We supply dealers and machine builders who finish spraying aircraft under their own names and sell them to farm contractors. They need a folding six-rotor spraying drone. It must ride in a pickup, be opened by one person at the field edge, and be repaired there with hand keys. It works in sun, dust and drifting pesticide and fertiliser, and is hosed down daily.

Our customers already own the batteries and chargers. Two 6-cell, 22 Ah packs, each 200 × 87 × 64 mm and 3.05 kg, must fit and change quickly. Field hose is 8 mm push-in.

The maker is a general engineering firm that machines, moulds, casts, welds, works sheet and tube, prints prototypes and finishes in house. It buys electronics, motors, standard hardware and special processes from the usual trade suppliers.

| Need | Target or limit |
|---|---|
| Liquid carried | 16 L, 16 kg |
| Mass with packs, tank empty | 20.7 kg |
| Greatest take-off mass | 45 kg |
| Supply | 44.4 V |
| Hover with full tank | at least 8 min |
| Peak thrust | at least 1.8 times the weight at 45 kg |
| Spray rate, all nozzles | at least 1.5 L/min at 0.2 MPa |
| Folded, on its feet | within 1200 × 1100 × 700 mm |
| Hard landing | 3 g at 45 kg, nothing bent |
| Electronics | IP64 |
| Volume | 2,000 a year |
| Factory cost without packs | 1,900 EUR |

# The design

**What the arms must carry**

Strength is set at 45 kg. Peak thrust must reach 1.8 × 45 × 9.81 / 6 = 132 N per rotor. I choose a bought 8120 direct-drive motor with a 30-inch folding propeller and expect about 147 N from it, still to be tested. That is my load for everything from hub to plates.

The large propeller earns its place in hover. At 65 N its ideal power is 65^1.5 / √(2 × 1.2 × 0.456) = 500 W. With losses, six rotors draw about 100 A. Using 80% of 22 Ah gives 10.6 min. A 24-inch propeller needs a quarter more power and leaves 8.5 min, which is little reserve. Gearing would add wear and a part to wash, and the motor doesn't need it. I estimate 2.2 N·m in hover against 2.5 rated and 5.5 peak.

Blade tips turn at 381 mm radius. With the rotors 814 mm from the centre, neighbours are also 814 mm apart and the discs clear each other by 52 mm.

**Folding it into a pickup**

Arms that drop downward are the obvious fold. The hinge sits 382 mm out, so the rotor would hang 432 mm below an arm plane that is 463 mm above ground. That leaves 31 mm for a bell of 44 mm radius. So the arms swing level, 113° about upright pivots, and form a ring in which each tube snaps into a clip on its neighbour. The folded plan is about 1070 × 960 mm.

The fold must be stiff in flight. A cross pin with 0.1 mm of play over a 40 mm joint lets the rotor move 432 / 40 × 0.1 = 1.1 mm. Instead, a hand-turned sleeve screws over both halves and wedges on a 12° cone. Its two-start thread has a 10 mm lead, so 3.2 turns move it the full 32 mm. An O-ring keeps it home. The pivot is a 6 × 50 shoulder screw, so no lug bears on a thread.

**Tubes and centre frame**

The outer arm is 35 × 32 mm tube. At the knuckle's mouth the stress is 147 × 366 / 1,268 = 42 MPa. At the rivet holes inside the knuckle it is about 53 MPa if the tube still carries all the moment. 6061-T6 yields at 240 MPa. Fatigue at those holes, and fatigue and creep of the nylon fold at 147 × 390 = 57 N·m, must still be tested. Carbon tube of this size would save about 0.4 kg over six arms, but it is a costly special; drawn aluminium is stock, and the cost aim decides.

The inner arm is an extruded 6063-T6 octagon, 40 mm across flats with a 37 mm bore, so it cannot turn in its clamps. Two clamps 55 mm apart hold each arm between two 2 mm 6061 plates. The plates' mid-planes are 50 mm apart, so each arm loads them with 147 × 691 / 50 = 2,030 N. One cast centre would need a large die; flat plates are routed, and the clamps are cut from 10 mm plate. A saddle and a separate cap close evenly on the tube.

**Tank, packs and feet**

The tank hangs between the legs and the packs lie in a bay on its top. Packs on the canopy would sit 276 mm higher and raise the centre of mass by 6.1 × 276 / 39.6 = 43 mm. In the bay they slide out to the rear on a plate held by one thumb screw. The tank is rotationally moulded HDPE, since at 2,000 a year a blow mould is hard to pay for. It has a 92 mm filler bore and a bottom outlet.

Four legs lean outward 21° to skids 540 mm apart. A 3 g landing puts 45 × 9.81 × 3 / 4 = 331 N on each. Its sideways part, 119 N, acts 400 mm from the leg socket: 119 × 400 / 375 = 127 MPa in the 20 × 17 mm tube. That is 1.9 times below yield, without counting any help from the tank. Landing on one skid doubles it to 254 MPa, past yield.

**The drive pod**

A die-cast A380 base holds the windings, two 6001 bearings and the potted speed controller. The 12 mm stainless shaft passes thrust to the bearings through a circlip. Torque goes straight from bell to hub through four M3 screws. A 60 g blade with its mass 167 mm out pulls 0.06 × 465² × 0.167 = 2.2 kN at 4,440 rpm, so a bridge holds the upper ends of the 6 mm blade pins. Removing the four hub screws frees the propeller whole.

**How the pieces are made**

With six arms, most arm parts run at 12,000 a year, and dies and moulds pay. Fold parts, clips and tees are PA6-GF30 mouldings; hubs, bridges, pod castings and leg sockets are A380. These shapes take draft, and only working faces are machined. Shaft and bell cap are turned. Both tank caps come once per aircraft, so I mould them plain and cut their threads afterwards, which avoids unscrewing moulds. The shells are ASA for sunlight. Hatch, battery plate and drop rods carry little and are phenolic laminate.

**Liquid and wiring**

Four nozzles at 0.5 L/min give 2 L/min at 0.2 MPa; the bought pump is rated for 5 L/min and 0.35 MPa. Hose of 8 mm runs under four outer arms with slack at the folds, then 6 mm hose drops inside each rod. Power leads run inside the arms, sleeved where they cross the fold, and plug into a fused board under the hatch. Each controller is limited to 60 A, so the packs see about 360 A at most; their 25C rating allows 550 A. The battery plugs are the main switch.

**Assembly and service**

Saddles and board go on the bottom plate, then the lower shell, landing gear and tank. Inner arms, caps and top plate follow, and the clamp screws are tightened through the top plate. Outer arms, pods, hoses, hatch, canopy, propellers and packs come last. A pod comes off with four M3 screws once its leads, and on four arms the hose, are unplugged; the leads' plugs lie under canopy and hatch, and draw out through the arm.

**Check against the brief**

- Liquid, 16 L: to be tested. I estimate 16.2 L to the foot of the neck, which is little in hand.
- Mass with packs, 20.7 kg: missed. I budgeted 20.7 kg, but my tally is nearer 23.6 kg, to be weighed. Aluminium in place of carbon costs about 1 kg of it, so going back would still leave 22.6 kg. Before release the buyer must accept 23.6 kg, or the aircraft must lose 2.9 kg.
- Greatest take-off mass, 45 kg: met, at about 39.6 kg full on that tally.
- Supply: met, two packs in series give 44.4 V.
- Hover, 8 min: to be tested; 10.6 min calculated.
- Thrust, 1.8: to be tested; 6 × 147 N gives 2.0 at 45 kg.
- Spray rate, 1.5 L/min: to be tested with hose losses; the nozzles are rated for 2 L/min.
- Folded size: met, about 1070 × 960 mm and 618 mm to the antenna tips, within 1200 × 1100 × 700 mm.
- Landing: missed on one skid by that sum. The legs need a thicker wall, unless the tank's bracing is shown to be enough; the cast sockets and nylon tees are unproven and to be tested.
- IP64: to be tested. The speed controllers are potted, but the shells are open below and drain, so the modules must be bought to IP64 and the board coated. Daily hosing is a jet, beyond IP64's splashes, and needs its own test, as does fertiliser on the metals.
- Volume: not shown. The tooling suits 2,000 a year, but the machine hours have to be worked out.
- Cost: not costed. Stock aluminium tube, the rotationally moulded tank and the cut cap threads serve it, but all parts must be priced against 1,900 EUR before release.
- Packs: they fit, 2 × 87 = 174 mm in a 198 mm bay; changing them, and unfolding by one person, are to be timed.
- Hand keys: missed. The canopy's six cross-head screws must become socket-head ones.

Some weak spots remain. At 45 kg hover torque reaches the motor's full 2.5 N·m rating, so its heat there must be measured. I estimate the whole arm's first bending mode at 15 Hz, which the rotor passes on each start; the start ramp must be set to cross it fast. The arm clamps hold by friction, so their 2.5 N·m screw torque matters. No sensor reports an open lock sleeve, and each blade holder must be slid 74 mm inward and turned half round before the blades open.

An arm left unlocked can fold in the air, so before release the aircraft must be made to sense all six sleeves and refuse to arm until they are home. That need is missed. The cone doesn't stop every sleeve at the same turn, as 0.1 mm along the thread is 3.6°, so I have to work out a sensor that reads a sleeve as home at any angle, through dust and spray. Its lead needs a way through the inner arm, and the flight controller needs inputs for it, as all 13 ports are taken.

For the mass, I have to find 2.9 kg in the 17.5 kg that aren't packs. Carbon gives 1 kg; the other 1.9 kg must come out of arms, pods, frame and tank, with each lighter part checked again at its load. Thicker leg walls would add to what must be saved. The model doesn't yet have the sleeve sensors, the mass saving, the stronger legs or the socket-head canopy screws.

design.py (build123d, millimetres) builds the pieces and their assembly, and ends with product, the parts list, where each made piece names the folder of its shop programs. Its other words: bodies: what moves as one, the first standing still; joins: how the copies of a body hold; joints: a tree, each at 0 in the pose drawn; stops: copies that meet at the end of a range; cables: drawn only; order: each copy with the way it comes from, and how far; show: about six seconds of the product at work; limbs: a latch, tab or flap that bends as part of its piece; carries: the load of its use; yearly: how many are made in a year; spec: the ratings, loads, sizes and flows of such a product; drives: what moves each axis; tools: tool points with their payload; balances: it walks, flies, swims or balances. Part 1 of 4:

FILE: design.py
"""Folding six-rotor spraying drone, 16 litres. Front is -x; it stands folded for transport."""

import functools
import math

from build123d import *


# ---- Layout. Along an arm, x runs outward and y toward the side to which it folds.
ARM_Z = 463
ARM_ANGLES = range(30, 390, 60)
ROTOR_R = 814
PIVOT_X, PIVOT_Y, FOLD = 382, 24, 113
SPRAY_ARMS = (0, 1, 4, 5)
DRAFT = 0.6

# ---- Shells, about the plane of the arms
ARM_FACE, FACE_HALF, SIDE_HALF, WAIST = 164, 35, 33, (50, 141)
SHELL_WALL, SHELL_CORNER, SHELL_DRAFT, SHOULDER = 1.8, 6, 1.2, 4
DECK, HAUNCH, CHEEK, SPINE = (66, 400), (72.5, 328), (75, 310), (80, 286)  # domes: top, radius
RIDGE_BASE = 27
RIDGES = [  # crest from rear to front, run of its flank for each mm of drop, dome
    ([(146, 46), (107, 57), (63, 66), (3, 75), (-58, 73), (-108, 63), (-146, 46)], 1, SPINE),
    ([(10, 70), (-34, 104), (-86, 101), (-122, 92)], 1.3, CHEEK),
    ([(138, 63), (110, 73), (70, 82), (24, 91), (-16, 80)], 1.3, HAUNCH),
]
BELLY_Z, BELLY_KNEE, BELLY_IN, LIP_H, LIP_OUT, LIP_IN = -57, -35, 24, 12, 1.95, 3.45
ARM_HOLE, GROMMET_BORE, RIM_SCREW_Z, RIM_PAD = 46, 39.2, 6, 6.4
WHIP_AT, WHIP_SEAT, MAST_AT, MAST_SEAT, STUD_D = (69, 84), 55, (-77, 0), 71, 6
TOWER_AT = (40, 70)  # posts that carry the lower shell
LAMP_Z, LAMP_SIZE = -13, (26, 13)
LEAD_WINDOW_Y, LEAD_WINDOW, BELLY_FLOOR = 108, (44, 26), 2

# ---- Centre frame: two plates with twelve clamps between them, under the shells
PLATE_T, CLAMP_H, CLAMP_W, CLAMP_T, CLAMP_PITCH = 2, 48, 62, 10, 50
CLAMP_X, CLAMP_GAP, CLAMP_FLARE, CLAMP_LEAD_IN = (96, 151), 3, 4, 1
CLAMP_TOP_PITCH, CLAMP_EAR_W, CLAMP_EAR_DROP = 34, 10, 4.5
PLATE_R, PLATE_NOTCH, PLATE_WAIST = 157, (138, 28), (47, 134)
OPENING, HATCH, HATCH_SCREW_R = 68, 82, 85  # across half the flats
HATCH_SLOTS = (40, 76)
BOARD, BOARD_T, BOARD_RISE, BOARD_SCREW = 66, 2, 6, (45, 30)
SOCKET_R, XT60_PITCH, MAIN_PAD, PUMP_PAD, MODULE_PAD, LEAD_HOLE = 55, 7.2, (8, 54), (5, -56), (5, -44), (87, 0)
MAIN_LEAD_D, MAIN_EYE, MAIN_WINDOW_Y, LEAD_HOLE_D, LEAD_CLAMP_Y, LEAD_CLAMP_DROP, LEAD_CLAMP_H = 7, 7, 57, 22, 78, 16, 23
PLATE_TOP, PLATE_LOW = CLAMP_H / 2, -CLAMP_H / 2 - PLATE_T
BOARD_Z = -CLAMP_H / 2 + BOARD_RISE

# ---- Arm and fold, about the pivot's station
INNER_AF, INNER_BORE, INNER_L, INNER_CORNER = 40, 37, 280, 6
OUTER_D, OUTER_BORE, OUTER_L, OUTER_FROM = 35, 32, 380, 4
COLLAR_X0, COLLAR_X1, COLLAR_H, COLLAR_WALL, CUFF_L = -13, 12, 25.2, 3.5, 70
STUB_D, STUB_FROM, STUB_TO, CRADLE_D, LUG_R = 40.2, -7, 65.5, 40.4, 7  # inside the fold
PIVOT_D, PIVOT_L, THRUST_D, THRUST_SEAT = 6, 50, 10, 19.4  # an ISO 7379 shoulder screw, and the seats of its two washers
THREAD_D, THREAD_PITCH, THREAD_STARTS, THREAD_DEPTH, THREAD_START, SPOUT_TO, SEGMENT_TO = 48, 5, 2, 1.4, 3, 42, 51
CONE_R, CONE_FROM, CONE_L, CONE_ANGLE = 22.3, 52, 7, 12  # the knuckle's cone, on which the sleeve wedges
SLEEVE_L, SLEEVE_D, SLEEVE_THREAD, SLEEVE_RIBS, SLEEVE_HOME, SLEEVE_TRAVEL = 57, 53, 38, 24, 13, 32
LOCK_RING, LOCK_RING_X, LOCK_GROOVE = (38, 2), 62.4, 2.7
CUFF_SCREWS, CUFF_PAD, CUFF_RIM = (-54, -22), 24.5, (COLLAR_H, 4)
RIVET_D, RIVET_X, SOCKET_RIBS = 3.2, 30, 6
CLIP_PIN, CLIP_T, CLIP_WEB, CLIP_JAW, CLIP_GRIP, CLIP_MOUTH, CLIP_RANGE = (2, -36), 10.4, 5.6, 2.5, 16, 31.5, (-147, 43)
HOLDER_X, HOLDER_T, HOLDER_OFF, HOSE_CLIP_X, HOSE_CLIP_T, HOSE_CLIP_BORE, HOSE_D, HOSE_DROP = 535, 20, 74, 690, 12, 34.2, 8, 24
LOCK_LEAD = THREAD_STARTS * THREAD_PITCH
INNER_FROM = PIVOT_X + COLLAR_X0 - INNER_L
LIMIT_X = INNER_FROM - 2

# ---- Drive pod, about the rotor's axis at the height of the arm
POD_D, BASE_TOP, BASE_LOW, POD_WALL, COVER_D, COVER_LOW, COVER_BOSS = 88, 7.5, -10, 3, 84, -20, 6
BELL_LOW, BELL_TOP, CAP_T, CAN_TOP, CAN_BORE = 8.5, 42.5, 6.5, 38, 85
FAN_SLOTS, FAN_W, FAN_FROM, FAN_TOP = 12, 14, 31, 40  # the fan under the bell's rim
STATOR_D, STATOR_Z, STATOR_H, POST_D, POST_TOP, AIR_GAP = 81, 13, 20, 34, 35, 0.4
SHAFT_D, BEARING_D, BEARING_W, BEARING_Z, INNER_RING, SHAFT_HEAD = 12, 28, 8, (1, 25), 17.1, 16  # two 6001
SEAT_D, JOURNAL_D = BEARING_D - 0.02, SHAFT_D - 0.02  # the outer rings are pressed; the shaft slides in by hand, and retaining compound sets on it under the preload
SKIRT_LOW, SEAT_LEAD_IN, PRELOAD_GAP = -9.5, 0.5, 0.8
STOP_R, STOP_W, STOP_PLAY, STOP_DRAFT = (12.6, 14.6), 14, 0.2, 1.5  # the cover's two stops under the lower bearing's outer ring
SPACER_D, SPACER_BORE, SPACER_L = BEARING_D - 0.2, 24, BEARING_Z[1] - BEARING_Z[0] - BEARING_W
SOCKET_END, SOCKET_D, SOCKET_HALF, SOCKET_GAP, SOCKET_SCREWS, SOCKET_SCREW_Y = -90, 41, 28, 0.5, (-83, -74), 23.5
SOCKET_WINDOWS, SOCKET_WINDOW = (-77, -59), (7, 18)
DOWEL_X, DOWEL_D, DOWEL_L = -76, 4, 6  # it sets the rotor's axis upright on the tube, and keeps the pod on
COVER_SCREW_R, ROD_SCREW_Y, PHASE_HOLE, DRAIN_X, POD_LEAD_HOLE, GATE_LAND = 35, 16, (27, 0), 32, (12, -3), (2, 8, 3)
HUB_T, HUB_SCREW, HUB_HALF, HUB_END, HUB_STOCK, BLADE_Y, BOLT_Y, PIN_D = 5, (11, 10), 12, 50, 0.4, 37, 22, 6
ROOT_D, ROOT_T, WASHER_T, PAD_H, BRIDGE_T, BLADE_FOLD, BLADE_RANGE = 19, 8, 1.6, 2, 7, 93, 212
WAVE_GAP, PIN_SEAT = 0.7, 4.4  # a wave washer brakes each blade, and its pin ends blind in the bridge
POST_H = HUB_T + PAD_H + ROOT_T + 2 * WASHER_T + WAVE_GAP
BLADE_Z = BELL_TOP + HUB_T + PAD_H + WASHER_T + ROOT_T / 2
TUBE_END = PIVOT_X + OUTER_FROM + OUTER_L - ROTOR_R
BLADE_ROWS = [  # station, leading edge y, trailing edge y, their heights, thickness
    (5, 7.5, -7.5, 0, 0, 6.5), (16, 9.5, -9.5, 0, 0, 6.5), (32, 17, -16, 2, -3.5, 6), (55, 27, -27, 4.5, -9, 5.5),
    (85, 31, -31, 5.5, -10.5, 5), (130, 29, -29, 6, -7, 4.3), (180, 25, -25, 6, -3.5, 3.7), (230, 20.5, -20.5, 6, -0.5, 3.1),
    (280, 16, -16, 6, 2, 2.6), (318, 12, -12, 6, 3.5, 2.1), (336, 8, -10, 5.7, 4.1, 1.7), (344, 0, -8, 5.2, 4.5, 1.2),
]
ROD_D, ROD_BORE, ROD_FROM, ROD_L, ROD_SOCKET_L, ROD_SOCKET_D = 16, 13, -26, 168, 54, 21
ROD_FLANGE_T, ROD_SLOT, ROD_SLOT_Z = 4.5, (26, 7), 99

# ---- Landing gear
SKID_Y, SKID_Z, SKID_L, LEG_X, LEG_LEAN, LEG_D, LEG_BORE = 270, 20, 584, 62, 21, 20, 17
FOAM_D, FOAM_BORE, FOAM_FROM, SKID_CAP_D = 40, 19, 86, 26
TEE_D, TEE_HALF, TEE_H, TEE_GAP, LEG_FROM = 26, 24, 48, 0.2, 17
TEE_SCREWS = [(-16, 39, 5), (16, 39, 5), (0, 13.5, 13.5)]  # along the skid, along the leg, height of the boss
LEG_SOCKET_L, LEG_FLANGE_HALF, LEG_FLANGE_T, LEG_SCREW, LEG_BOLT_Z, LEG_PAD = 46, 22, 6, (17.5, 5), -34, 14.5
SIN_LEAN, COS_LEAN, TAN_LEAN = (f(math.radians(LEG_LEAN)) for f in (math.sin, math.cos, math.tan))
LEG_TO = (ARM_Z + PLATE_LOW - SKID_Z) / COS_LEAN
LEG_TOP_Y = SKID_Y - LEG_TO * SIN_LEAN

# ---- Tank, in the frame of the product
TANK_WALL, TANK_ROUND, CUT_ROUND = 3, 12, 5
TANK_ROWS = [  # inside the rounding: z, front, rear, half width, front corner, rear corner
    (128, -146, 138, 93, 36, 36), (176, -179, 173, 159, 64, 58), (236, -181, 171, 159, 66, 56), (275, -158, 160, 121, 44, 36),
]
NOSE_ROWS = [(158, -192, -130, 62, 20, 10), (236, -272, -130, 68, 50, 10), (265, -275, -130, 68, 48, 10)]
BLEND_ROWS = [(160, -176, -130, 76, 20, 10), (177, -194, -130, 87, 20, 10), (236, -194, -130, 88, 20, 10), (262, -180, -130, 88, 20, 10)]
SUMP_ROWS = [(95, -135, -62, 30, 12, 12), (140, -160, 26, 82, 30, 30)]
TANK_LOW, NOSE_TOP, SUMP_LOW = TANK_ROWS[0][0] - TANK_ROUND, NOSE_ROWS[-1][0] + TANK_ROUND, SUMP_ROWS[0][0] - TANK_ROUND
BAY_Z, BAY_FRONT, BAY_HALF, DECK_X, STRAP_X, STRAP_W, GROOVE_DEPTH, GROOVE_RAMP = 265, -140, 99, 100, (-66, 52), 25, 4, 36
PANEL_Z, PANEL_DEPTH, SIDE_PANEL, CORNER_PANEL = 205, 4, 22, 19  # sunk panels between the legs and in the rear corners: half widths
LEDGE_Z, LEDGE_Y, LEDGE_HALF, TANK_BOLT_Y, TANK_CLAMP_H = (180, 205), 138, 17, 155, 32
LEDGE_HOLE, TANK_SLEEVE_D, TANK_WASHER = 9, 8, (24, 2)  # a steel sleeve in each ledge takes the bolt's squeeze
TIE_Z, TIE_W, TIE_EYE = 256, 3.6, 14.5
FILLER_X, FILLER_D, FILLER_H, FILLER_BORE = -222, 108, 24, 92
OUTLET_X, OUTLET_D, OUTLET_H, OUTLET_BORE, OUTLET_CAP_H = -98, 40, 22, 22, 21
NECK_PITCH, NECK_RIB, NECK_START, NECK_TURNS, PORT_PITCH = 4, 1.8, 18, 2.5, 1.337  # neck threads, and the G1/4 port
CAP_H, CAP_WALL, PORT_D, VENT_D = 23, 3, 13.2, 8
CAP_CREST, CAP_ROOT, CAP_GROOVE_TIP, CAP_RELIEF = -1.5, 0.3, 1.3, (2.5, 10.5)  # from a neck's radius, and from a cap's floor
FILLER_GASKET, FILLER_SET = (FILLER_D - 1, FILLER_BORE + 3, 3), 2  # outside, bore, thickness, and thickness as squeezed
OUTLET_GASKET, OUTLET_SET = (OUTLET_D - 3.5, OUTLET_BORE + 2, 2), 1.7
INSERT_D, INSERT_L, REAR_NUT_Y, CHANNEL = 5.6, 8, 40, (150, 24, 146)  # an insert is drawn at the size of its hole; its knurl is 6.3, and melts 0.35 a side into the wall
REAR_NUT_Z, RAIL_INSERT_X, RAIL_INSERT_Y = ((142, 168), (197, 232)), (-81, 49), 115
TRAY_SCREWS, TRAY_HALF, TRAY_T = (-127, 152), 93, 2
KEEPER_D, KEEPER_L = 5.5, 2.5  # the shoulder of the DIN 923 screw under which the battery plate slides
PACK, PACK_X = (200, 87, 64), -18
PUMP_FEET, PUMP_DROP, PUMP_PORT_X = [(x, y) for x in (56, 104) for y in (-31, 31)], 27, 34
FRAME_X, FRAME_Y, FRAME_POST, FRAME_TAB, FRAME_LOW, FRAME_T, FRAME_SCREW = (70, 136), 47, 10, 17, 46, 2, (30, 52)
FRAME_HOLE = 11
FRAME_FEET = [(x, y) for x in (FRAME_X[0] + FRAME_HOLE, FRAME_X[1] - FRAME_HOLE) for y in (-FRAME_Y, FRAME_Y)]
TANK_CLAMP_Z = LEDGE_Z[1] + TANK_CLAMP_H / 2
TANK_CLAMP_REACH = SKID_Y - (TANK_CLAMP_Z - SKID_Z) * TAN_LEAN - TANK_BOLT_Y

PITCH = {3: 0.5, 4: 0.7, 5: 0.8, 6: 1}
UP, DOWN = (0, 0, 1), (0, 0, -1)
STAND = (Align.CENTER, Align.CENTER, Align.MIN)
HANG = (Align.CENTER, Align.CENTER, Align.MAX)


# ---- Outlines and features that many pieces share


def tan(degrees):
    return math.tan(math.radians(degrees))


def turn(x, y, degrees):
    c, s = math.cos(math.radians(degrees)), math.sin(math.radians(degrees))
    return x * c - y * s, x * s + y * c


def four(x, y):
    return [(x, y), (-x, y), (-x, -y), (x, -y)]


def both_sides(points):
    return [*points, *((x, -y) for x, y in reversed(points))]


def all_round(quarter):
    return both_sides([*quarter, *((-x, y) for x, y in reversed(quarter))])


def regular(sides, across, first=0):
    return [turn(across / 2 / math.cos(math.pi / sides), 0, first + 360 * k / sides) for k in range(sides)]


def inset(points, by):
    """A counter-clockwise polygon with every side moved inward."""
    out = []
    for a, b, c in zip([points[-1], *points], points, [*points[1:], points[0]]):
        u, v = (Vector(b) - Vector(a)).normalized(), (Vector(c) - Vector(b)).normalized()
        out.append((b[0] - by * (u.Y + v.Y) / (1 + u.dot(v)), b[1] + by * (u.X + v.X) / (1 + u.dot(v))))
    return out


def outline(points, radius=0, plane=Plane.XY):
    clockwise = sum(a[0] * b[1] - a[1] * b[0] for a, b in zip(points, [*points[1:], points[0]])) < 0
    with BuildSketch(plane) as shape:
        Polygon(*(points[::-1] if clockwise else points), align=None)
        if radius:
            fillet(shape.vertices(), radius)
    return shape.sketch


def tiers(points, rows, radius=0, plane=Plane.XY):
    """A polygon raised through rows of (height, inset)."""
    with BuildPart() as solid:
        loft([outline(inset(points, by), radius, plane.offset(z)) for z, by in rows], ruled=True)
    return solid.part


def turned(profile, axis=Axis.Z):
    """A profile of (radius, station) revolved about Z, or about X."""
    with BuildPart() as solid:
        revolve(outline(profile if axis == Axis.Z else [(s, r) for r, s in profile], plane=Plane.XZ), axis)
    return solid.part


def peg(d, z0, z1, draft=0):
    """A round boss or core pin, d across at z0 and slimmer toward z1."""
    return turned([(0, z0), (d / 2, z0), (d / 2 - abs(z1 - z0) * tan(draft), z1), (0, z1)])


def ring(d, bore, z0, z1):
    return turned([(bore / 2, z0), (d / 2, z0), (d / 2, z1), (bore / 2, z1)])


def along_x(d, x0, x1):
    return turned([(0, x0), (d / 2, x0), (d / 2, x1), (0, x1)], Axis.X)


def coil(r0, w0, r1, w1, lead, z, turns):
    """Turns of a right-handed thread about Z that starts on +X at height z: w0 wide at radius r0, and w1 at r1."""
    with BuildPart() as one:
        section = outline([(r0, -w0 / 2), (r1, -w1 / 2), (r1, w1 / 2), (r0, w0 / 2), (r0 - 0.15, 0)], plane=Plane.XZ)
        sweep(section, Edge.make_helix(lead, lead / 2, r0), is_frenet=True)
    return [Pos(0, 0, z + i * lead / 2) * Rot(0, 0, 180 * i) * one.part for i in range(int(2 * turns))]


def hole(at, along, d, depth, **more):
    """A drilled hole; with tap, d is the thread's size."""
    return dict(at=tuple(at), along=tuple(along), d=d, depth=depth, **more)


def drill(holes):
    for h in holes:
        with Locations(Plane(Vector(h["at"]) - Vector(h["along"]) * 0.5, z_dir=h["along"])):
            Cylinder(h.get("ream", h["d"]) / 2, h.get("tap_depth", h["depth"]) + 0.5, align=STAND, mode=Mode.SUBTRACT)
            if "tap_depth" in h:
                Cylinder((h["d"] - PITCH[h["d"]]) / 2, h["depth"] + 0.5, align=STAND, mode=Mode.SUBTRACT)
            if "countersink" in h:
                Cone(h["countersink"] / 2 + 0.5, 0, h["countersink"] / 2 + 0.5, align=STAND, mode=Mode.SUBTRACT)


def tapped(holes):
    return [thread(False, h["d"], h.get("pitch") or PITCH[h["d"]], h["at"], tuple(Vector(h["at"]) + Vector(h["along"]) * h.get("tap_depth", h["depth"]))) for h in holes if h.get("tap")]


def thread(male, d, pitch, start, end):
    return {"male": male, "d": d, "pitch": pitch, "from": start, "to": end}


# ---- Centre body

SHELL_PLAN = all_round([turn(ARM_FACE, -FACE_HALF, 30), turn(ARM_FACE, FACE_HALF, 30), WAIST, (SIDE_HALF, ARM_FACE)])
PLATE_PLAN = all_round([PLATE_NOTCH, turn(PLATE_R, -33, 30), turn(PLATE_R, 33, 30), PLATE_WAIST, (31.5, PLATE_R)])
RIM_SCREWS = []  # the middle of each wall between two arms, and the way into it
for k in (1, 5, 7, 9, 13, 15):
    a, b = Vector(SHELL_PLAN[k]), Vector(SHELL_PLAN[(k + 1) % 16])
    RIM_SCREWS.append(((a + b) / 2 + Vector(0, 0, RIM_SCREW_Z), Vector(UP).cross(b - a).normalized()))
SEATS = [(WHIP_AT, WHIP_SEAT, 14.5), ((WHIP_AT[0], -WHIP_AT[1]), WHIP_SEAT, 14.5), (MAST_AT, MAST_SEAT, 22)]
CANOPY_HOLES = [hole(at, way, 2.4, 4) for at, way in RIM_SCREWS]
BELLY_HOLES = [hole(at + way * LIP_OUT, way, 1.7, 5) for at, way in RIM_SCREWS]
BELLY_HOLES.append(hole((SHELL_PLAN[0][0], 0, LAMP_Z), (-1, 0, 0), 8, 7))
CLAMP_SCREWS = [turn(x, s * CLAMP_PITCH / 2, a) for a in ARM_ANGLES for x in CLAMP_X for s in (-1, 1)]
CLAMP_TOP_SCREWS = [turn(x, s * CLAMP_TOP_PITCH / 2, a) for a in ARM_ANGLES for x in CLAMP_X for s in (-1, 1)]
HATCH_SCREWS = [turn(HATCH_SCREW_R, 0, a - 30) for a in ARM_ANGLES]
LEG_SCREWS = [(x + u, y + v) for x, y in four(LEG_X, LEG_TOP_Y) for u, v in four(*LEG_SCREW)]
LIMIT_SCREWS = [turn(LIMIT_X, 0, a) for a in ARM_ANGLES]


def dome(top, radius, wall):
    with BuildPart() as ball:
        with Locations((0, 0, top - radius)):
            Sphere(radius - wall, rotation=(90, 0, -90))
    return ball.part


def ridge(crest, run, top, radius, wall):
    """A dome whose sides fall away in flat facets from a crest line."""
    points = [Vector(x, y, top - radius + math.sqrt(radius**2 - x * x - y * y)) for x, y in crest]
    with BuildPart() as raised:
        extrude(outline(inset(SHELL_PLAN, SHOULDER + 1.5), plane=Plane.XY.offset(RIDGE_BASE)), top)
        for a, b in zip(points, points[1:]):
            normal = ((b - a).cross(Vector(UP)).normalized() * run + DOWN).cross(b - a).normalized()
            for side in (-1, 1):
                at, way = (Vector(v.X, side * v.Y, v.Z) for v in (a - normal * wall, normal))
                split(bisect_by=Plane(at, z_dir=way), keep=Keep.BOTTOM)
        add(dome(top, radius, wall), mode=Mode.INTERSECT)
    return raised.part


@functools.cache
def canopy_form(wall):
    """The canopy as a solid, or with a wall the room inside it."""
    low = -1 if wall else 0
    with BuildPart() as form:
        add(tiers(SHELL_PLAN, [(z, wall + z * tan(SHELL_DRAFT)) for z in (low, 90)], SHELL_CORNER))
        add(dome(*DECK, wall), mode=Mode.INTERSECT)
        fillet(form.faces().filter_by(GeomType.SPHERE).edges(), SHOULDER - wall)
        for crest, run, crown in RIDGES:
            add(ridge(crest, run, *crown, wall))
        for at, z, d in SEATS:
            with Locations(at):
                add(peg(d + 3 - 2 * wall, z - 10, z - wall, 6))
                add(peg(d + 2 * wall, z - wall, z + 12, -25), mode=Mode.SUBTRACT)
    return form.part


def arm_openings():
    for angle in ARM_ANGLES:
        add(along_x(ARM_HOLE, ARM_FACE - 8, ARM_FACE + 5).rotate(Axis.Z, angle), mode=Mode.SUBTRACT)


@functools.cache
def canopy_blank():
    with BuildPart() as canopy:
        add(canopy_form(0))
        add(canopy_form(SHELL_WALL), mode=Mode.SUBTRACT)
        arm_openings()
        for at, z, d in SEATS:
            with Locations(at):
                add(peg(STUD_D + 0.4, z + 1, z - 4), mode=Mode.SUBTRACT)
    return canopy.part


def make_canopy():
    with BuildPart() as canopy:
        add(canopy_blank())
        drill(CANOPY_HOLES)
    return canopy.part


def arm_gap(end):
    """The lip stops short of each arm."""
    return tiers(both_sides([(end, ARM_HOLE / 2 + 1), (ARM_FACE - 8, ARM_HOLE / 2 + 1)]), [(0, 0), (LIP_H + 1, -0.5)])


def belly_windows():
    """Ways out for the legs and the leads, open downward."""
    with BuildPart() as windows:
        for x, y in four(LEG_X, LEG_TOP_Y + 16):
            with Locations((x, y)):
                add(tiers(four(22.5, 28), [(BELLY_Z - 5, -0.6), (BELLY_KNEE + 4, 0.4)], 4))
        with Locations((0, LEAD_WINDOW_Y), (0, -LEAD_WINDOW_Y)):
            add(tiers(four(LEAD_WINDOW[0] / 2, LEAD_WINDOW[1] / 2), [(BELLY_Z - 5, -0.4), (BELLY_Z + 8, 0)], 6))
    return windows.part


@functools.cache
def belly_blank():
    knee = -BELLY_KNEE * tan(SHELL_DRAFT)
    with BuildPart() as belly:
        add(tiers(SHELL_PLAN, [(BELLY_Z, BELLY_IN), (BELLY_KNEE, knee), (0, 0)], SHELL_CORNER))
        add(tiers(SHELL_PLAN, [(0, LIP_OUT), (LIP_H, LIP_OUT + LIP_H * tan(SHELL_DRAFT))], SHELL_CORNER))
        add(tiers(SHELL_PLAN, [(BELLY_Z + BELLY_FLOOR, BELLY_IN + 1), (BELLY_KNEE + 1, LIP_IN + 0.4), (LIP_H + 1, LIP_IN - 0.15)], SHELL_CORNER), mode=Mode.SUBTRACT)
        for at, way in RIM_SCREWS:
            with Locations(Plane((at.X, at.Y, 0), x_dir=way, z_dir=UP)):
                add(tiers([(RIM_PAD, -2.6), (RIM_PAD, 2.6), (2.5, 2.6), (2.5, -2.6)], [(BELLY_KNEE, -0.45), (LIP_H - 1, 0.05)]))
        with Locations(*four(*TOWER_AT)):
            add(peg(15, BELLY_Z + 1, PLATE_LOW, 1.5))
            add(peg(11, BELLY_Z - 1, PLATE_LOW - 2, 1.5), mode=Mode.SUBTRACT)
            add(peg(3.4, PLATE_LOW - 3, PLATE_LOW + 1), mode=Mode.SUBTRACT)
        arm_openings()
        for angle in ARM_ANGLES:
            add(arm_gap(ARM_FACE + 5).rotate(Axis.Z, angle), mode=Mode.SUBTRACT)
        add(belly_windows(), mode=Mode.SUBTRACT)
    return belly.part


def make_lower_shell():
    with BuildPart() as belly:
        add(belly_blank())
        drill(BELLY_HOLES)
    return belly.part


def make_top_plate():
    with BuildPart() as plate:
        extrude(outline(PLATE_PLAN, 5), PLATE_T)
        extrude(outline(regular(6, 2 * OPENING), 18), PLATE_T, mode=Mode.SUBTRACT)
        with Locations(*CLAMP_TOP_SCREWS, *CLAMP_SCREWS):  # the key reaches the clamp screws through the plate
            Hole(4.3 / 2)
        with Locations(*HATCH_SCREWS):
            Hole(4.2 / 2)
    return plate.part


def make_hatch():
    with BuildPart() as hatch:
        extrude(outline(regular(6, 2 * HATCH), 10), PLATE_T)
        with BuildSketch():
            with GridLocations(*HATCH_SLOTS, 3, 2):
                SlotOverall(26, 7, rotation=90)
        extrude(amount=PLATE_T, mode=Mode.SUBTRACT)
        with Locations(*HATCH_SCREWS):
            Hole(3.4 / 2)
    return hatch.part


def make_bottom_plate():
    with BuildPart() as plate:
        extrude(outline(PLATE_PLAN, 5), PLATE_T)
        with BuildSketch():
            with Locations((0, MAIN_WINDOW_Y)):
                RectangleRounded(*LEAD_WINDOW, 6)
            with Locations(LEAD_HOLE):
                Circle(LEAD_HOLE_D / 2)
        extrude(amount=PLATE_T, mode=Mode.SUBTRACT)
        with Locations(*CLAMP_SCREWS, *LIMIT_SCREWS):
            Hole(4.3 / 2)
        with Locations(*four(*TOWER_AT), *four(*BOARD_SCREW), (0, LEAD_CLAMP_Y)):
            Hole(4.2 / 2)
        with Locations(*LEG_SCREWS):
            Hole(3.2 / 2)
    return plate.part


def arm_section(across, plane=Plane.XY):
    return outline(regular(8, across, 22.5), INNER_CORNER + (across - INNER_AF) / 2, plane)


CLAMP_HOLES = [hole((s * CLAMP_PITCH / 2, -CLAMP_H / 2, CLAMP_T / 2), (0, 1, 0), 4, CLAMP_H / 2 + 2, tap=True) for s in (-1, 1)]
CLAMP_CAP_HOLES = [h for s in (-1, 1) for h in (
    hole((s * CLAMP_PITCH / 2, CLAMP_H / 2 - CLAMP_EAR_DROP, CLAMP_T / 2), (0, -1, 0), 4.3, CLAMP_H / 2 - CLAMP_EAR_DROP),
    hole((s * CLAMP_TOP_PITCH / 2, CLAMP_H / 2, CLAMP_T / 2), (0, -1, 0), 4, 8.5, tap=True, tap_depth=7.2))]


def clamp_bore(more=0, plane=Plane.XY):
    """The tube's own section, which backs all eight corners; the upright flats open toward the parting, so that the largest tube drops in."""
    top, corner = INNER_AF / 2 + more, INNER_CORNER + more
    x, y = turn(top, (corner - top) * tan(22.5) - corner * tan((45 - CLAMP_FLARE) / 2), 45)
    mouth = CLAMP_GAP / 4
    return outline(all_round([(x + (y - mouth) * tan(CLAMP_FLARE), mouth), (x, y), (top * tan(22.5), top)]), corner, plane)


def clamp_profile(side):
    """The half of a clamp above the arm's axis (1), or below it (-1)."""
    with BuildSketch() as profile:
        RectangleRounded(CLAMP_W, CLAMP_H, 2)
        add(clamp_bore(), mode=Mode.SUBTRACT)
        with Locations((0, side * (CLAMP_GAP - CLAMP_H) / 2)):
            Rectangle(2 * CLAMP_W, CLAMP_H, mode=Mode.SUBTRACT)
    return profile.sketch


def make_arm_clamp():
    # The saddle on the bottom plate
    with BuildPart() as clamp:
        extrude(clamp_profile(-1), CLAMP_T)
        loft([clamp_bore(more, Plane.XY.offset(CLAMP_T - CLAMP_LEAD_IN + more)) for more in (-0.5, CLAMP_LEAD_IN + 0.5)], ruled=True, mode=Mode.SUBTRACT)
        drill(CLAMP_HOLES)
    return clamp.part


def clamp_cap_profile():
    with BuildSketch() as profile:
        add(clamp_profile(1))
        with Locations((-CLAMP_W / 2, CLAMP_H / 2), (CLAMP_W / 2, CLAMP_H / 2)):
            RectangleRounded(2 * CLAMP_EAR_W, 2 * CLAMP_EAR_DROP, 0.3, mode=Mode.SUBTRACT)
    return profile.sketch


def make_clamp_cap():
    # It carries the top plate; two screws in its ears draw it down on the tube, in turn and to 2.5 N m
    with BuildPart() as cap:
        extrude(clamp_cap_profile(), CLAMP_T)
        drill(CLAMP_CAP_HOLES)
    return cap.part


def grommet_bore():
    """The arm's section, with a lead-in at the mouth."""
    with BuildPart() as bore:
        loft([arm_section(GROMMET_BORE + more, Plane.XY.offset(z)) for z, more in ((-40, 0), (3, 0), (5, 2.4), (40, 2.4))], ruled=True)
    return bore.part


def make_grommet():
    with BuildPart() as grommet:
        add(turned([(0, -5.6), (24.8, -5.6), (24.8, -3.8), (ARM_HOLE / 2, -3.8), (ARM_HOLE / 2, 0), (28, 0), (28, 4.5), (0, 4.5)]))
        fillet(grommet.edges().sort_by(Axis.Z)[-1], 3.5)
        add(grommet_bore(), mode=Mode.SUBTRACT)
    return grommet.part


def make_power_board():
    with BuildPart() as board:
        extrude(outline(regular(6, 2 * BOARD), 8), BOARD_T)
        with Locations(*four(*BOARD_SCREW)):
            Hole(3.2 / 2)
        with Locations(*(turn(SOCKET_R, s * XT60_PITCH / 2, a + 30) for a in ARM_ANGLES for s in (-1, 1))):
            Hole(4.5 / 2)
        for (x, y), d in ((MAIN_PAD, MAIN_EYE), (PUMP_PAD, 1.75), (MODULE_PAD, 1.15)):
            with Locations((x, y), (-x, y)):
                Hole(d / 2)
    return board.part


# ---- Arm and fold

# The cuff's screws pin the glued tube: one thread runs through both walls, and they end flush with the bore
CUFF_HOLES = [(x, way) for x in CUFF_SCREWS for way in ((0, 1, 0), (0, -1, 0), DOWN)]
INNER_HOLES = [hole(Vector(INNER_L + x - COLLAR_X0, 0, 0) - Vector(way) * INNER_AF / 2, way, 3, 4, tap=True) for x, way in CUFF_HOLES]
FITTING_HOLES = [
    *(hole(Vector(x, 0, 0) - Vector(way) * CUFF_PAD, way, 3, 7, tap=True) for x, way in CUFF_HOLES),
    hole((0, PIVOT_Y, COLLAR_H), DOWN, PIVOT_D + 0.1, 2 * COLLAR_H + 1), *(hole((*CLIP_PIN, s * COLLAR_H), (0, 0, -s), 3.1, 7) for s in (-1, 1)),
]
KNUCKLE_HOLES = [hole((0, PIVOT_Y, THRUST_SEAT), DOWN, PIVOT_D + 0.1, STUB_D), *(hole((RIVET_X, 0, s * STUB_D / 2), (0, 0, -s), RIVET_D + 0.1, 4, countersink=6) for s in (-1, 1))]
OUTER_HOLES = [  # drilled in one jig, so that the pod stands square to the fold
    *(hole((0, s * OUTER_D / 2, RIVET_X - OUTER_FROM), (0, -s, 0), RIVET_D + 0.1, 3) for s in (-1, 1)),
    hole((0, -OUTER_D / 2, OUTER_L + DOWEL_X - TUBE_END), (0, 1, 0), DOWEL_D + 0.05, 3),
]


def make_inner_arm():
    with BuildPart() as arm:
        extrude(arm_section(INNER_AF, Plane.YZ), INNER_L)
        extrude(arm_section(INNER_BORE, Plane.YZ), INNER_L, mode=Mode.SUBTRACT)
        drill(INNER_HOLES)
    return arm.part


@functools.cache
def lock_thread(slack=0):
    """A rod with the lock's two grooves, 48 x 10, that run on over fitting and knuckle when the arm is straight; slack widens them."""
    with BuildPart() as rod:
        add(peg(THREAD_D, COLLAR_X1, SEGMENT_TO + 1))
        for start in range(THREAD_STARTS):
            first = SLEEVE_HOME + THREAD_START - LOCK_LEAD - start * THREAD_PITCH
            for groove in coil(THREAD_D / 2 - THREAD_DEPTH, 1.7 + slack, THREAD_D / 2 + 0.3, 3.3 + slack, LOCK_LEAD, first, 5.5):
                add(groove, mode=Mode.SUBTRACT)
    return rod.part.transform_shape(Plane.YZ.reverse_transform)


def slab(x0, x1, half, y0, y1, draft):
    """A block across the arm, from y0 to y1, which tapers by draft toward y1."""
    with BuildPart() as block:
        extrude(outline([(x0, -half), (x1, -half), (x1, half), (x0, half)], plane=Plane.XZ.offset(-y0)), abs(y1 - y0), dir=(0, y1 - y0, 0), taper=draft)
    return block.part


def cuff_bore():
    with BuildPart() as bore:
        loft([arm_section(INNER_AF + 0.25 + 2 * (COLLAR_X0 - x) * tan(0.52), Plane.YZ.offset(x)) for x in (COLLAR_X0, -CUFF_L - 1)], ruled=True)
        add(turned([(0, COLLAR_X0 - 1), (16.2, COLLAR_X0 - 1), (16, COLLAR_X0 + COLLAR_WALL), (0, COLLAR_X0 + COLLAR_WALL)], Axis.X))
    return bore.part


def collar_window():
    """Room for the knuckle's heel as it swings."""
    return slab(COLLAR_X0 + COLLAR_WALL, COLLAR_X1 - COLLAR_WALL, CRADLE_D / 2, 0, -45, -DRAFT)


def collar_pockets():
    with BuildPart() as pockets:
        for corners in ([(-10, 6), (9, 6), (-10, 17)], [(9, 9), (9, 17), (-3, 16)]):
            add(tiers(corners, [(COLLAR_H - 2, 0.4), (COLLAR_H + 1, 0)], 0.8))
    return pockets.part


@functools.cache
def fitting_blank():
    back, (px, py) = COLLAR_X0 + COLLAR_WALL, CLIP_PIN
    with BuildPart() as fitting:
        for y in (-45, 45):
            add(slab(COLLAR_X0, COLLAR_X1, COLLAR_H, 0, y, DRAFT))
        plan = [(-14, -24), (px - 6, py - 5.5), (px + 6, py - 5.5), (13, -28), (13, PIVOT_Y + 1), (6, PIVOT_Y + 9), (-8, PIVOT_Y + 9), (-14, PIVOT_Y + 3)]
        extrude(outline(plan, 4), 30, both=True, mode=Mode.INTERSECT)
        add(slab(-20, 20, CRADLE_D / 2 + 0.3, -26, -45, -DRAFT), mode=Mode.SUBTRACT)
        for y0, y1 in ((py - 3, -45), (PIVOT_Y + 6, 40)):  # lead-ins for the spring washers
            add(slab(back + 3, 20, CRADLE_D / 2 + 0.2, y0, y1, -18), mode=Mode.SUBTRACT)
        r = THREAD_D / 2
        with BuildPart():
            add(lock_thread())
            add(turned([(0, 0), (r + 1, 0), (r + 1, SPOUT_TO - 2), (r - 1, SPOUT_TO), (0, SPOUT_TO)], Axis.X), mode=Mode.INTERSECT)
        rim, rim_l = CUFF_RIM
        add(turned([(0, -CUFF_L), (rim - 1, -CUFF_L), (rim, 1 - CUFF_L), (rim, rim_l - 1 - CUFF_L), (r, rim_l - CUFF_L), (r, COLLAR_X1), (0, COLLAR_X1)], Axis.X))
        for x, way in CUFF_HOLES:
            with Locations(Plane((x, 0, 0), z_dir=-Vector(way))):
                add(turned([(0, r - 1), (4.6, r - 1), (3.4, CUFF_PAD), (0, CUFF_PAD)]))
        add(collar_window(), mode=Mode.SUBTRACT)
        with Locations((sum(CUFF_SCREWS) / 2, 0, 0)):
            add(turned([(0, 21), (8, 21), (7.5, THREAD_D / 2 + 0.6), (0, THREAD_D / 2 + 1.2)]))
        add(along_x(CRADLE_D, back, SPOUT_TO + 1), mode=Mode.SUBTRACT)
        add(slab(back, SPOUT_TO + 2, CRADLE_D / 2, 0, 45, -DRAFT), mode=Mode.SUBTRACT)
        add(cuff_bore(), mode=Mode.SUBTRACT)
        add(collar_pockets(), mode=Mode.SUBTRACT)
    return fitting.part


def make_fold_fitting():
    with BuildPart() as fitting:
        add(fitting_blank())
        drill(FITTING_HOLES)
    return fitting.part


def knuckle_bore():
    """The tube's socket: its ribs centre the tube, and the glue lies between them."""
    r = OUTER_D / 2 + 0.1
    with BuildPart() as bore:
        add(turned([(0, STUB_FROM - 1), (16.2, STUB_FROM - 1), (16, STUB_FROM + 1), (16.2, OUTER_FROM), (r, OUTER_FROM), (r + (STUB_TO + 1 - OUTER_FROM) * tan(0.52), STUB_TO + 1), (0, STUB_TO + 1)], Axis.X))
        crest = OUTER_D / 2 + 0.03
        rib = outline([(OUTER_FROM, crest), (STUB_TO - 4, crest), (STUB_TO - 1, crest + 0.8), (OUTER_FROM, crest + 0.8)])
        for k in range(SOCKET_RIBS):
            extrude(rib.rotate(Axis.X, 360 * k / SOCKET_RIBS), 0.8, both=True, mode=Mode.SUBTRACT)
    return bore.part


def thrust_seat(side):
    return Pos(0, PIVOT_Y) * peg(THRUST_D + 0.2, side * THRUST_SEAT, side * 60, -1)


def cone(along):
    """The radius of the lock's cone, so far from its large end."""
    return CONE_R - along * tan(CONE_ANGLE)


@functools.cache
def knuckle_blank():
    # Its ring butts on the spout's end when the sleeve wedges on its cone; its own thread is slack, and only parks the sleeve
    r, root, groove = STUB_D / 2, LOCK_RING[0] / 2 + 0.05, (LOCK_RING_X - LOCK_GROOVE / 2, LOCK_RING_X + LOCK_GROOVE / 2)
    with BuildPart() as knuckle:
        add(slab(COLLAR_X1 + 1, SPOUT_TO + 3, r - 0.7, 0, 30, DRAFT))
        add(turned([(0, SPOUT_TO), (r - 0.5, SPOUT_TO), (THREAD_D / 2 + 1, SPOUT_TO + 0.3), (THREAD_D / 2 + 1, SEGMENT_TO - 1.5), (r + 1, SEGMENT_TO), (0, SEGMENT_TO)], Axis.X))
        add(lock_thread(0.5), mode=Mode.INTERSECT)
        add(turned([(0, STUB_FROM), (r, STUB_FROM), (r, SPOUT_TO + 2), (CONE_R, SPOUT_TO + 3), (CONE_R, CONE_FROM), (cone(CONE_L), CONE_FROM + CONE_L), (r, CONE_FROM + CONE_L + 0.7),
                    (r, groove[0]), (root, groove[0] + 0.05), (root, groove[1] - 0.05), (r, groove[1]), (r, STUB_TO - 0.5), (r - 0.5, STUB_TO), (0, STUB_TO)], Axis.X))
        for z in (-17.9, -9, 0, 9, 17.9):
            with BuildPart():
                with BuildSketch():
                    with Locations((0, PIVOT_Y)):
                        Circle(LUG_R - 0.6)
                    Polygon((STUB_FROM + 0.1, 0), (11, 0), (11, 17), (LUG_R - 1.2, PIVOT_Y + 2.6), (STUB_FROM + 0.6, PIVOT_Y), align=None)
                extrude(amount=25, both=True)
                with Locations((0, 0, z)):
                    add(slab(-10, 14, 2.25, 0, 35, DRAFT), mode=Mode.INTERSECT)
        for side in (-1, 1):
            add(thrust_seat(side), mode=Mode.SUBTRACT)
        add(knuckle_bore(), mode=Mode.SUBTRACT)
    return knuckle.part


def make_knuckle():
    with BuildPart() as knuckle:
        add(knuckle_blank())
        drill(KNUCKLE_HOLES)
    return knuckle.part


SLEEVE_ROOT, RELIEF_D, SLEEVE_RELIEF, GROOVE_TIP, GROOVE_ANGLE = THREAD_D / 2 + 0.15, THREAD_D + 0.6, 26, 2.2, 50
SLEEVE_FIRST = THREAD_START - LOCK_LEAD - THREAD_PITCH / 2


@functools.cache
def sleeve_blank():
    # The cone ends in a bead, behind which the O-ring drops as the lock comes tight
    r, end, crest = SLEEVE_D / 2, OUTER_D / 2 + 0.3, THREAD_D / 2 - THREAD_DEPTH + 0.2
    bead, at = cone(CONE_L + 1), CONE_FROM - SLEEVE_HOME
    with BuildPart() as sleeve:
        add(turned([(THREAD_D / 2 + 0.6, 0), (r + 0.8, 0), (r - 0.4, SLEEVE_THREAD + 1), (24.2, SLEEVE_L - 7), (23.2, SLEEVE_L - 6.5), (23, SLEEVE_L - 1), (22, SLEEVE_L), (end, SLEEVE_L), (end, SLEEVE_L - 2.5),
                    (bead, SLEEVE_L - 2.5), (bead + 0.15, at + CONE_L + 2), (bead, at + CONE_L + 1), (cone(-1), at - 1), (crest, SLEEVE_THREAD - 1), (crest + 0.35, 1.4)]))
        with PolarLocations(0, SLEEVE_RIBS):
            add(tiers([(r + 1.4, -1.9), (r + 1.4, 1.9), (r - 1.5, 2.2), (r - 1.5, -2.2)], [(0, 0), (SLEEVE_THREAD + 1, 0.55)]))
    return sleeve.part


def make_lock_sleeve():
    # Its thread is cut after moulding, and runs out in a relief
    with BuildPart() as sleeve:
        add(sleeve_blank())
        for start in range(THREAD_STARTS):
            for groove in coil(SLEEVE_ROOT - 1.6, GROOVE_TIP + 3.2 * tan(GROOVE_ANGLE / 2), SLEEVE_ROOT, GROOVE_TIP, LOCK_LEAD, SLEEVE_FIRST + start * THREAD_PITCH, 4 - start / 2):
                add(groove, mode=Mode.SUBTRACT)
        add(peg(RELIEF_D, SLEEVE_RELIEF, SLEEVE_THREAD), mode=Mode.SUBTRACT)
    return sleeve.part


def folded(x, y):
    """Where a point of the outer arm lies when it is folded."""
    u, v = turn(x - PIVOT_X, y - PIVOT_Y, FOLD)
    return PIVOT_X + u, PIVOT_Y + v


CLIP_ANGLE = FOLD - 60 - 90
CLIP_REACH = (Vector(turn(*folded(ROTOR_R, 0), -60)) - Vector(PIVOT_X + CLIP_PIN[0], CLIP_PIN[1])).dot(Vector(turn(1, 0, CLIP_ANGLE)))
CLIP_HALF, CLIP_BACK, JAW_ROOT = CRADLE_D / 2 + 0.3, 4.9, (15, 12)
CLIP_SEAT, CLIP_SPRING_D = 19.9, 8  # a spring washer on that seat keeps the clip where it is set


def clip_pin(side):
    with BuildPart() as pin:
        add(peg(3.15, 0, side * (CLIP_HALF + 40), -0.52))
        if side > 0:
            add(peg(CLIP_SPRING_D + 0.2, CLIP_SEAT, CLIP_HALF + 40, -1))
    return pin.part


def make_stow_clip():
    # It lies along the inner arm in flight, and swings out to catch the neighbour's tube, which takes 30 N or more to pull out
    r, jaw = OUTER_D / 2, OUTER_D / 2 + CLIP_JAW
    nip = math.sqrt(r * r - CLIP_MOUTH**2 / 4)
    lips = both_sides([(nip - 2, jaw - 1.2), (nip + 7.5, jaw + 1), (nip + 9, jaw - 1.2)])
    mouth = both_sides([(nip - 3, CLIP_MOUTH / 2), (nip, CLIP_MOUTH / 2), (nip + 9, jaw - 1.7), (30, jaw - 1.7)])
    halves = [Plane((CLIP_REACH, 0, 0), x_dir=(1, 0, 0), z_dir=(0, side, 0)) for side in (-1, 1)]
    with BuildPart() as clip:
        extrude(outline(both_sides([(0, CLIP_HALF), (8, CLIP_HALF), (28, 13), (CLIP_REACH - JAW_ROOT[0], JAW_ROOT[1])]), plane=Plane.XZ), CLIP_WEB / 2, both=True)
        with Locations(*halves):
            add(peg(2 * jaw, 0, CLIP_GRIP / 2, DRAFT))
            add(tiers(lips, [(z, z * tan(DRAFT)) for z in (0, CLIP_GRIP / 2)]))
            add(peg(2 * r, 0, CLIP_GRIP, -DRAFT), mode=Mode.SUBTRACT)
            add(tiers(mouth, [(z, -z * tan(DRAFT)) for z in (0, CLIP_GRIP)]), mode=Mode.SUBTRACT)
        Cylinder(CLIP_T / 2, 2 * CLIP_HALF)
        split(bisect_by=Plane.YZ.offset(-CLIP_BACK), keep=Keep.TOP)  # a flat for the gate
        for x, z in [(x, z) for x, rows in ((10, (-12.5, -4.2, 4.2, 12.5)), (19, (-8.4, 0, 8.4)), (28, (-4.2, 4.2))) for z in rows]:
            with Locations((x, 0, z)):
                add(slab(-3.4, 3.4, 3.1, 0, 5, -2), mode=Mode.SUBTRACT)
        for side in (-1, 1):
            add(clip_pin(side), mode=Mode.SUBTRACT)
    return clip.part


def make_tube(d, bore, length):
    with BuildPart() as tube:
        with BuildSketch():
            Circle(d / 2)
            Circle(bore / 2, mode=Mode.SUBTRACT)
        extrude(amount=length)
    return tube.part


def make_outer_arm():
    with BuildPart() as arm:
        add(make_tube(OUTER_D, OUTER_BORE, OUTER_L))
        drill(OUTER_HOLES)
    return arm.part

def make_hose_clip():
    # A thin spring, drawn as moulded: the tube spreads it, so that it grips
    wall, eye = 1.6, HOSE_D + 0.2
    with BuildPart() as clip:
        for z in (-HOSE_CLIP_T / 2, HOSE_CLIP_T / 2):
            add(peg(HOSE_CLIP_BORE + 2 * wall, 0, z, DRAFT))
            with Locations((0, -HOSE_DROP)):
                add(peg(eye + 2 * wall, 0, z, DRAFT))
                add(tiers([(-2.5, 0), (2.5, 0), (2.5, 6.5), (-2.5, 6.5)], [(0, 0), (z, abs(z) * tan(DRAFT))]))
        for z in (-HOSE_CLIP_T, HOSE_CLIP_T):
            add(peg(HOSE_CLIP_BORE, 0, z, -DRAFT), mode=Mode.SUBTRACT)
            with Locations((0, -HOSE_DROP)):
                add(peg(eye, 0, z, -DRAFT), mode=Mode.SUBTRACT)
            extrude(outline([(0, 0), (30, 15), (30, 30), (-30, 30), (-30, 15)]), abs(z), dir=(0, 0, z), taper=-DRAFT, mode=Mode.SUBTRACT)
    return clip.part


def make_blade_holder():
    slot_z = BLADE_Z + 4.6
    with BuildPart() as holder:
        with BuildSketch():
            add(outline([(-40, -33), (40, -33), (52, 22), (50, 79), (0, 74), (-50, 79), (-52, 22)], 9))
            Circle(OUTER_D / 2 - 0.5, mode=Mode.SUBTRACT)
            add(outline([(-13, 0), (13, 0), (14, -18), (22, -36), (-22, -36), (-14, -18)]), mode=Mode.SUBTRACT)
            for side in (-1, 1):
                with Locations((side * 23, slot_z)):
                    RectangleRounded(38, 6.5, 2, mode=Mode.SUBTRACT)
                add(outline([(side * 6, 23), (side * 27, 28), (side * 6, 42)], 2), mode=Mode.SUBTRACT)
        extrude(amount=HOLDER_T)
    return holder.part


# ---- Drive pod and propeller

COVER_SCREWS = [turn(COVER_SCREW_R, 0, a) for a in (45, 135, 225, 315)]
POD_SCREWS = [(x, s * SOCKET_SCREW_Y) for x in SOCKET_SCREWS for s in (-1, 1)]
SOCKET_FLANGE, COVER_THREAD, LAMP_LEAD_X, FLOOR_Z = 6, 8, -34, BASE_TOP - POD_WALL
SEAT_TOP = BEARING_Z[1] + BEARING_W
DOWEL_LOW = -OUTER_BORE / 2 - DOWEL_L
BASE_HOLES = [hole((TUBE_END, 0, POD_LEAD_HOLE[1]), (1, 0, 0), POD_LEAD_HOLE[0], 12), *(hole((*p, -SOCKET_GAP), DOWN, 3, SOCKET_FLANGE + 1, tap=True) for p in POD_SCREWS),
              hole((DOWEL_X, 0, DOWEL_LOW), UP, DOWEL_D - 0.2, DOWEL_L + 1, ream=DOWEL_D - 0.02)]
SOCKET_CAP_HOLES = [hole((*p, SOCKET_GAP + SOCKET_FLANGE), DOWN, 3.4, SOCKET_FLANGE + 1) for p in POD_SCREWS]
COVER_HOLES = [*(hole((*p, COVER_LOW), UP, 3.4, BASE_LOW - COVER_LOW + 1) for p in COVER_SCREWS), *(hole((0, s * ROD_SCREW_Y, COVER_LOW), UP, 3, 7, tap=True) for s in (-1, 1)),
               *(hole((x, 0, COVER_LOW), UP, 3.4, POD_WALL + 1) for x in (LAMP_LEAD_X, DRAIN_X))]
BELL_HOLES = [hole((*p, BELL_TOP), DOWN, 3, CAP_T + 1, tap=True) for p in four(*HUB_SCREW)]
HUB_HOLES = [
    *(hole((*p, HUB_T), DOWN, 3.4, HUB_T + 1) for p in four(*HUB_SCREW)), hole((0, 0, HUB_T), DOWN, SHAFT_HEAD - 0.25, HUB_T + 1, ream=SHAFT_HEAD + 0.03),
    *(hole((0, s * BOLT_Y, POST_H), DOWN, 5, POST_H + 1, tap=True, tap_depth=12) for s in (-1, 1)),
]
PIN_HOLES = [hole((0, s * BLADE_Y, HUB_T + PAD_H), DOWN, PIN_D - 0.2, HUB_T + PAD_H + 1, ream=PIN_D - 0.02) for s in (-1, 1)]
BRIDGE_HOLES = [*(hole((0, s * BOLT_Y, BRIDGE_T), DOWN, 5.3, BRIDGE_T + 1) for s in (-1, 1)), *(hole((0, s * BLADE_Y, 0), UP, PIN_D + 0.1, PIN_SEAT, countersink=PIN_D + 1) for s in (-1, 1))]


def socket_barrel(side):
    """Half of the barrel that grips the tube, with its end wall."""
    with BuildPart() as barrel:
        add(turned([(0, SOCKET_END), (SOCKET_D / 2 - 1, SOCKET_END), (SOCKET_D / 2, SOCKET_END + 1), (SOCKET_D / 2, TUBE_END + 2), (SOCKET_D / 2 - 4, TUBE_END + 2.6), (0, TUBE_END + 3.2)], Axis.X))
        split(bisect_by=Plane.XY.offset(side * SOCKET_GAP), keep=Keep.TOP if side > 0 else Keep.BOTTOM)
    return barrel.part


def tube_seat():
    return turned([(0, SOCKET_END - 1), (OUTER_D / 2, SOCKET_END - 1), (OUTER_D / 2, TUBE_END), (0, TUBE_END + 0.8)], Axis.X)


@functools.cache
def base_room():
    """The hollow under the floor, for the controller."""
    with BuildPart() as room:
        add(peg(POD_D - 2 * POD_WALL - 0.6, BASE_LOW - 1, FLOOR_Z, 2.5))
        add(peg(POST_D + 3, FLOOR_Z, SKIRT_LOW, 2.5), mode=Mode.SUBTRACT)
        for angle in (45, 135, 225, 315):
            boss = tiers([(COVER_SCREW_R - 3.5, -3.2), (POD_D / 2, -3.2), (POD_D / 2, 3.2), (COVER_SCREW_R - 3.5, 3.2)], [(BASE_LOW, 0), (FLOOR_Z + 1, -0.6)], 2.5)
            add(boss.rotate(Axis.Z, angle), mode=Mode.SUBTRACT)
    return room.part


def phase_hole():
    return Pos(*PHASE_HOLE) * peg(13, FLOOR_Z - 1, BASE_TOP + 1, 3)


@functools.cache
def base_blank():
    r = POD_D / 2
    with BuildPart() as base:
        add(turned([(0, BASE_LOW), (r - 0.3, BASE_LOW), (r, -SOCKET_GAP), (r - 0.25, BASE_TOP - 1), (r - 1.25, BASE_TOP), (0, BASE_TOP)]))
        neck = both_sides([(-24, 35.5), (-52, SOCKET_HALF - 3), (-68, SOCKET_HALF), (SOCKET_END + 1.5, SOCKET_HALF)])
        add(tiers(neck, [(-SOCKET_GAP - SOCKET_FLANGE, 0.3), (-SOCKET_GAP, 0)], 3))
        add(socket_barrel(-1))
        with Locations((DOWEL_X, 0)):
            add(peg(DOWEL_D + 6, -OUTER_D / 2, DOWEL_LOW, 3))
        with Locations((r - 1, 0, -SOCKET_GAP)):
            Box(*GATE_LAND, align=HANG)
        add(turned([(0, BASE_TOP), (POST_D / 2 + 1.7, BASE_TOP), (POST_D / 2 + 1.5, STATOR_Z + 0.3), (POST_D / 2 + 0.75, STATOR_Z + 0.3), (POST_D / 2 + 0.3, POST_TOP), (0, POST_TOP)]))
        add(tube_seat(), mode=Mode.SUBTRACT)
        add(base_room(), mode=Mode.SUBTRACT)
        add(peg(BEARING_D + 2.4, BEARING_Z[0], SKIRT_LOW - 1, -3), mode=Mode.SUBTRACT)
        add(peg(BEARING_D - 0.6, BEARING_Z[0] - 1, SEAT_TOP - 0.4, 1.2), mode=Mode.SUBTRACT)
        add(peg(BEARING_D - 4, SEAT_TOP - 1, POST_TOP + 1, 2), mode=Mode.SUBTRACT)
        add(phase_hole(), mode=Mode.SUBTRACT)
    return base.part


def make_pod_base():
    with BuildPart() as base:
        add(base_blank())
        add(ring(POST_D + 8, POST_D, STATOR_Z, POST_TOP + 1), mode=Mode.SUBTRACT)
        r, mouth = SEAT_D / 2, BEARING_Z[0]
        add(turned([(0, mouth - 0.1), (r + SEAT_LEAD_IN + 0.1, mouth - 0.1), (r, mouth + SEAT_LEAD_IN), (r, SEAT_TOP), (0, SEAT_TOP)]), mode=Mode.SUBTRACT)
        drill(BASE_HOLES)
        with Locations(*COVER_SCREWS):
            add(turned([(0, BASE_LOW), (1.5, BASE_LOW), (1.5, BASE_LOW + COVER_THREAD), (1.25, BASE_LOW + COVER_THREAD), (1.25, BASE_LOW + COVER_THREAD + 2.5), (0, BASE_LOW + COVER_THREAD + 3)]), mode=Mode.SUBTRACT)
    return base.part


@functools.cache
def socket_cap_blank():
    with BuildPart() as cap:
        add(socket_barrel(1))
        add(tiers(both_sides([(-67, SOCKET_HALF), (SOCKET_END + 1.5, SOCKET_HALF)]), [(SOCKET_GAP, 0), (SOCKET_GAP + SOCKET_FLANGE, 0.3)], 3))
        add(tube_seat(), mode=Mode.SUBTRACT)
        with Locations(*((x, 0) for x in SOCKET_WINDOWS)):
            add(tiers(four(SOCKET_WINDOW[0] / 2, SOCKET_WINDOW[1] / 2), [(12, 0.3), (SOCKET_D / 2 + 1, -0.4)], 2.5), mode=Mode.SUBTRACT)
    return cap.part


def make_socket_cap():
    with BuildPart() as cap:
        add(socket_cap_blank())
        drill(SOCKET_CAP_HOLES)
    return cap.part


def bearing_stops():
    """Two arcs that keep the bearings, and with them the rotor, from sinking when heat eases their seat."""
    low, top = COVER_LOW + 2, BEARING_Z[0] - STOP_PLAY
    (inner, outer), flare = STOP_R, (top - low) * tan(STOP_DRAFT)
    with BuildPart() as stops:
        add(turned([(inner - flare, low), (outer + flare, low), (outer, top), (inner, top)]))
        add(tiers(four(BEARING_D, STOP_W / 2), [(low, -flare), (top, 0)]), mode=Mode.INTERSECT)
    return stops.part
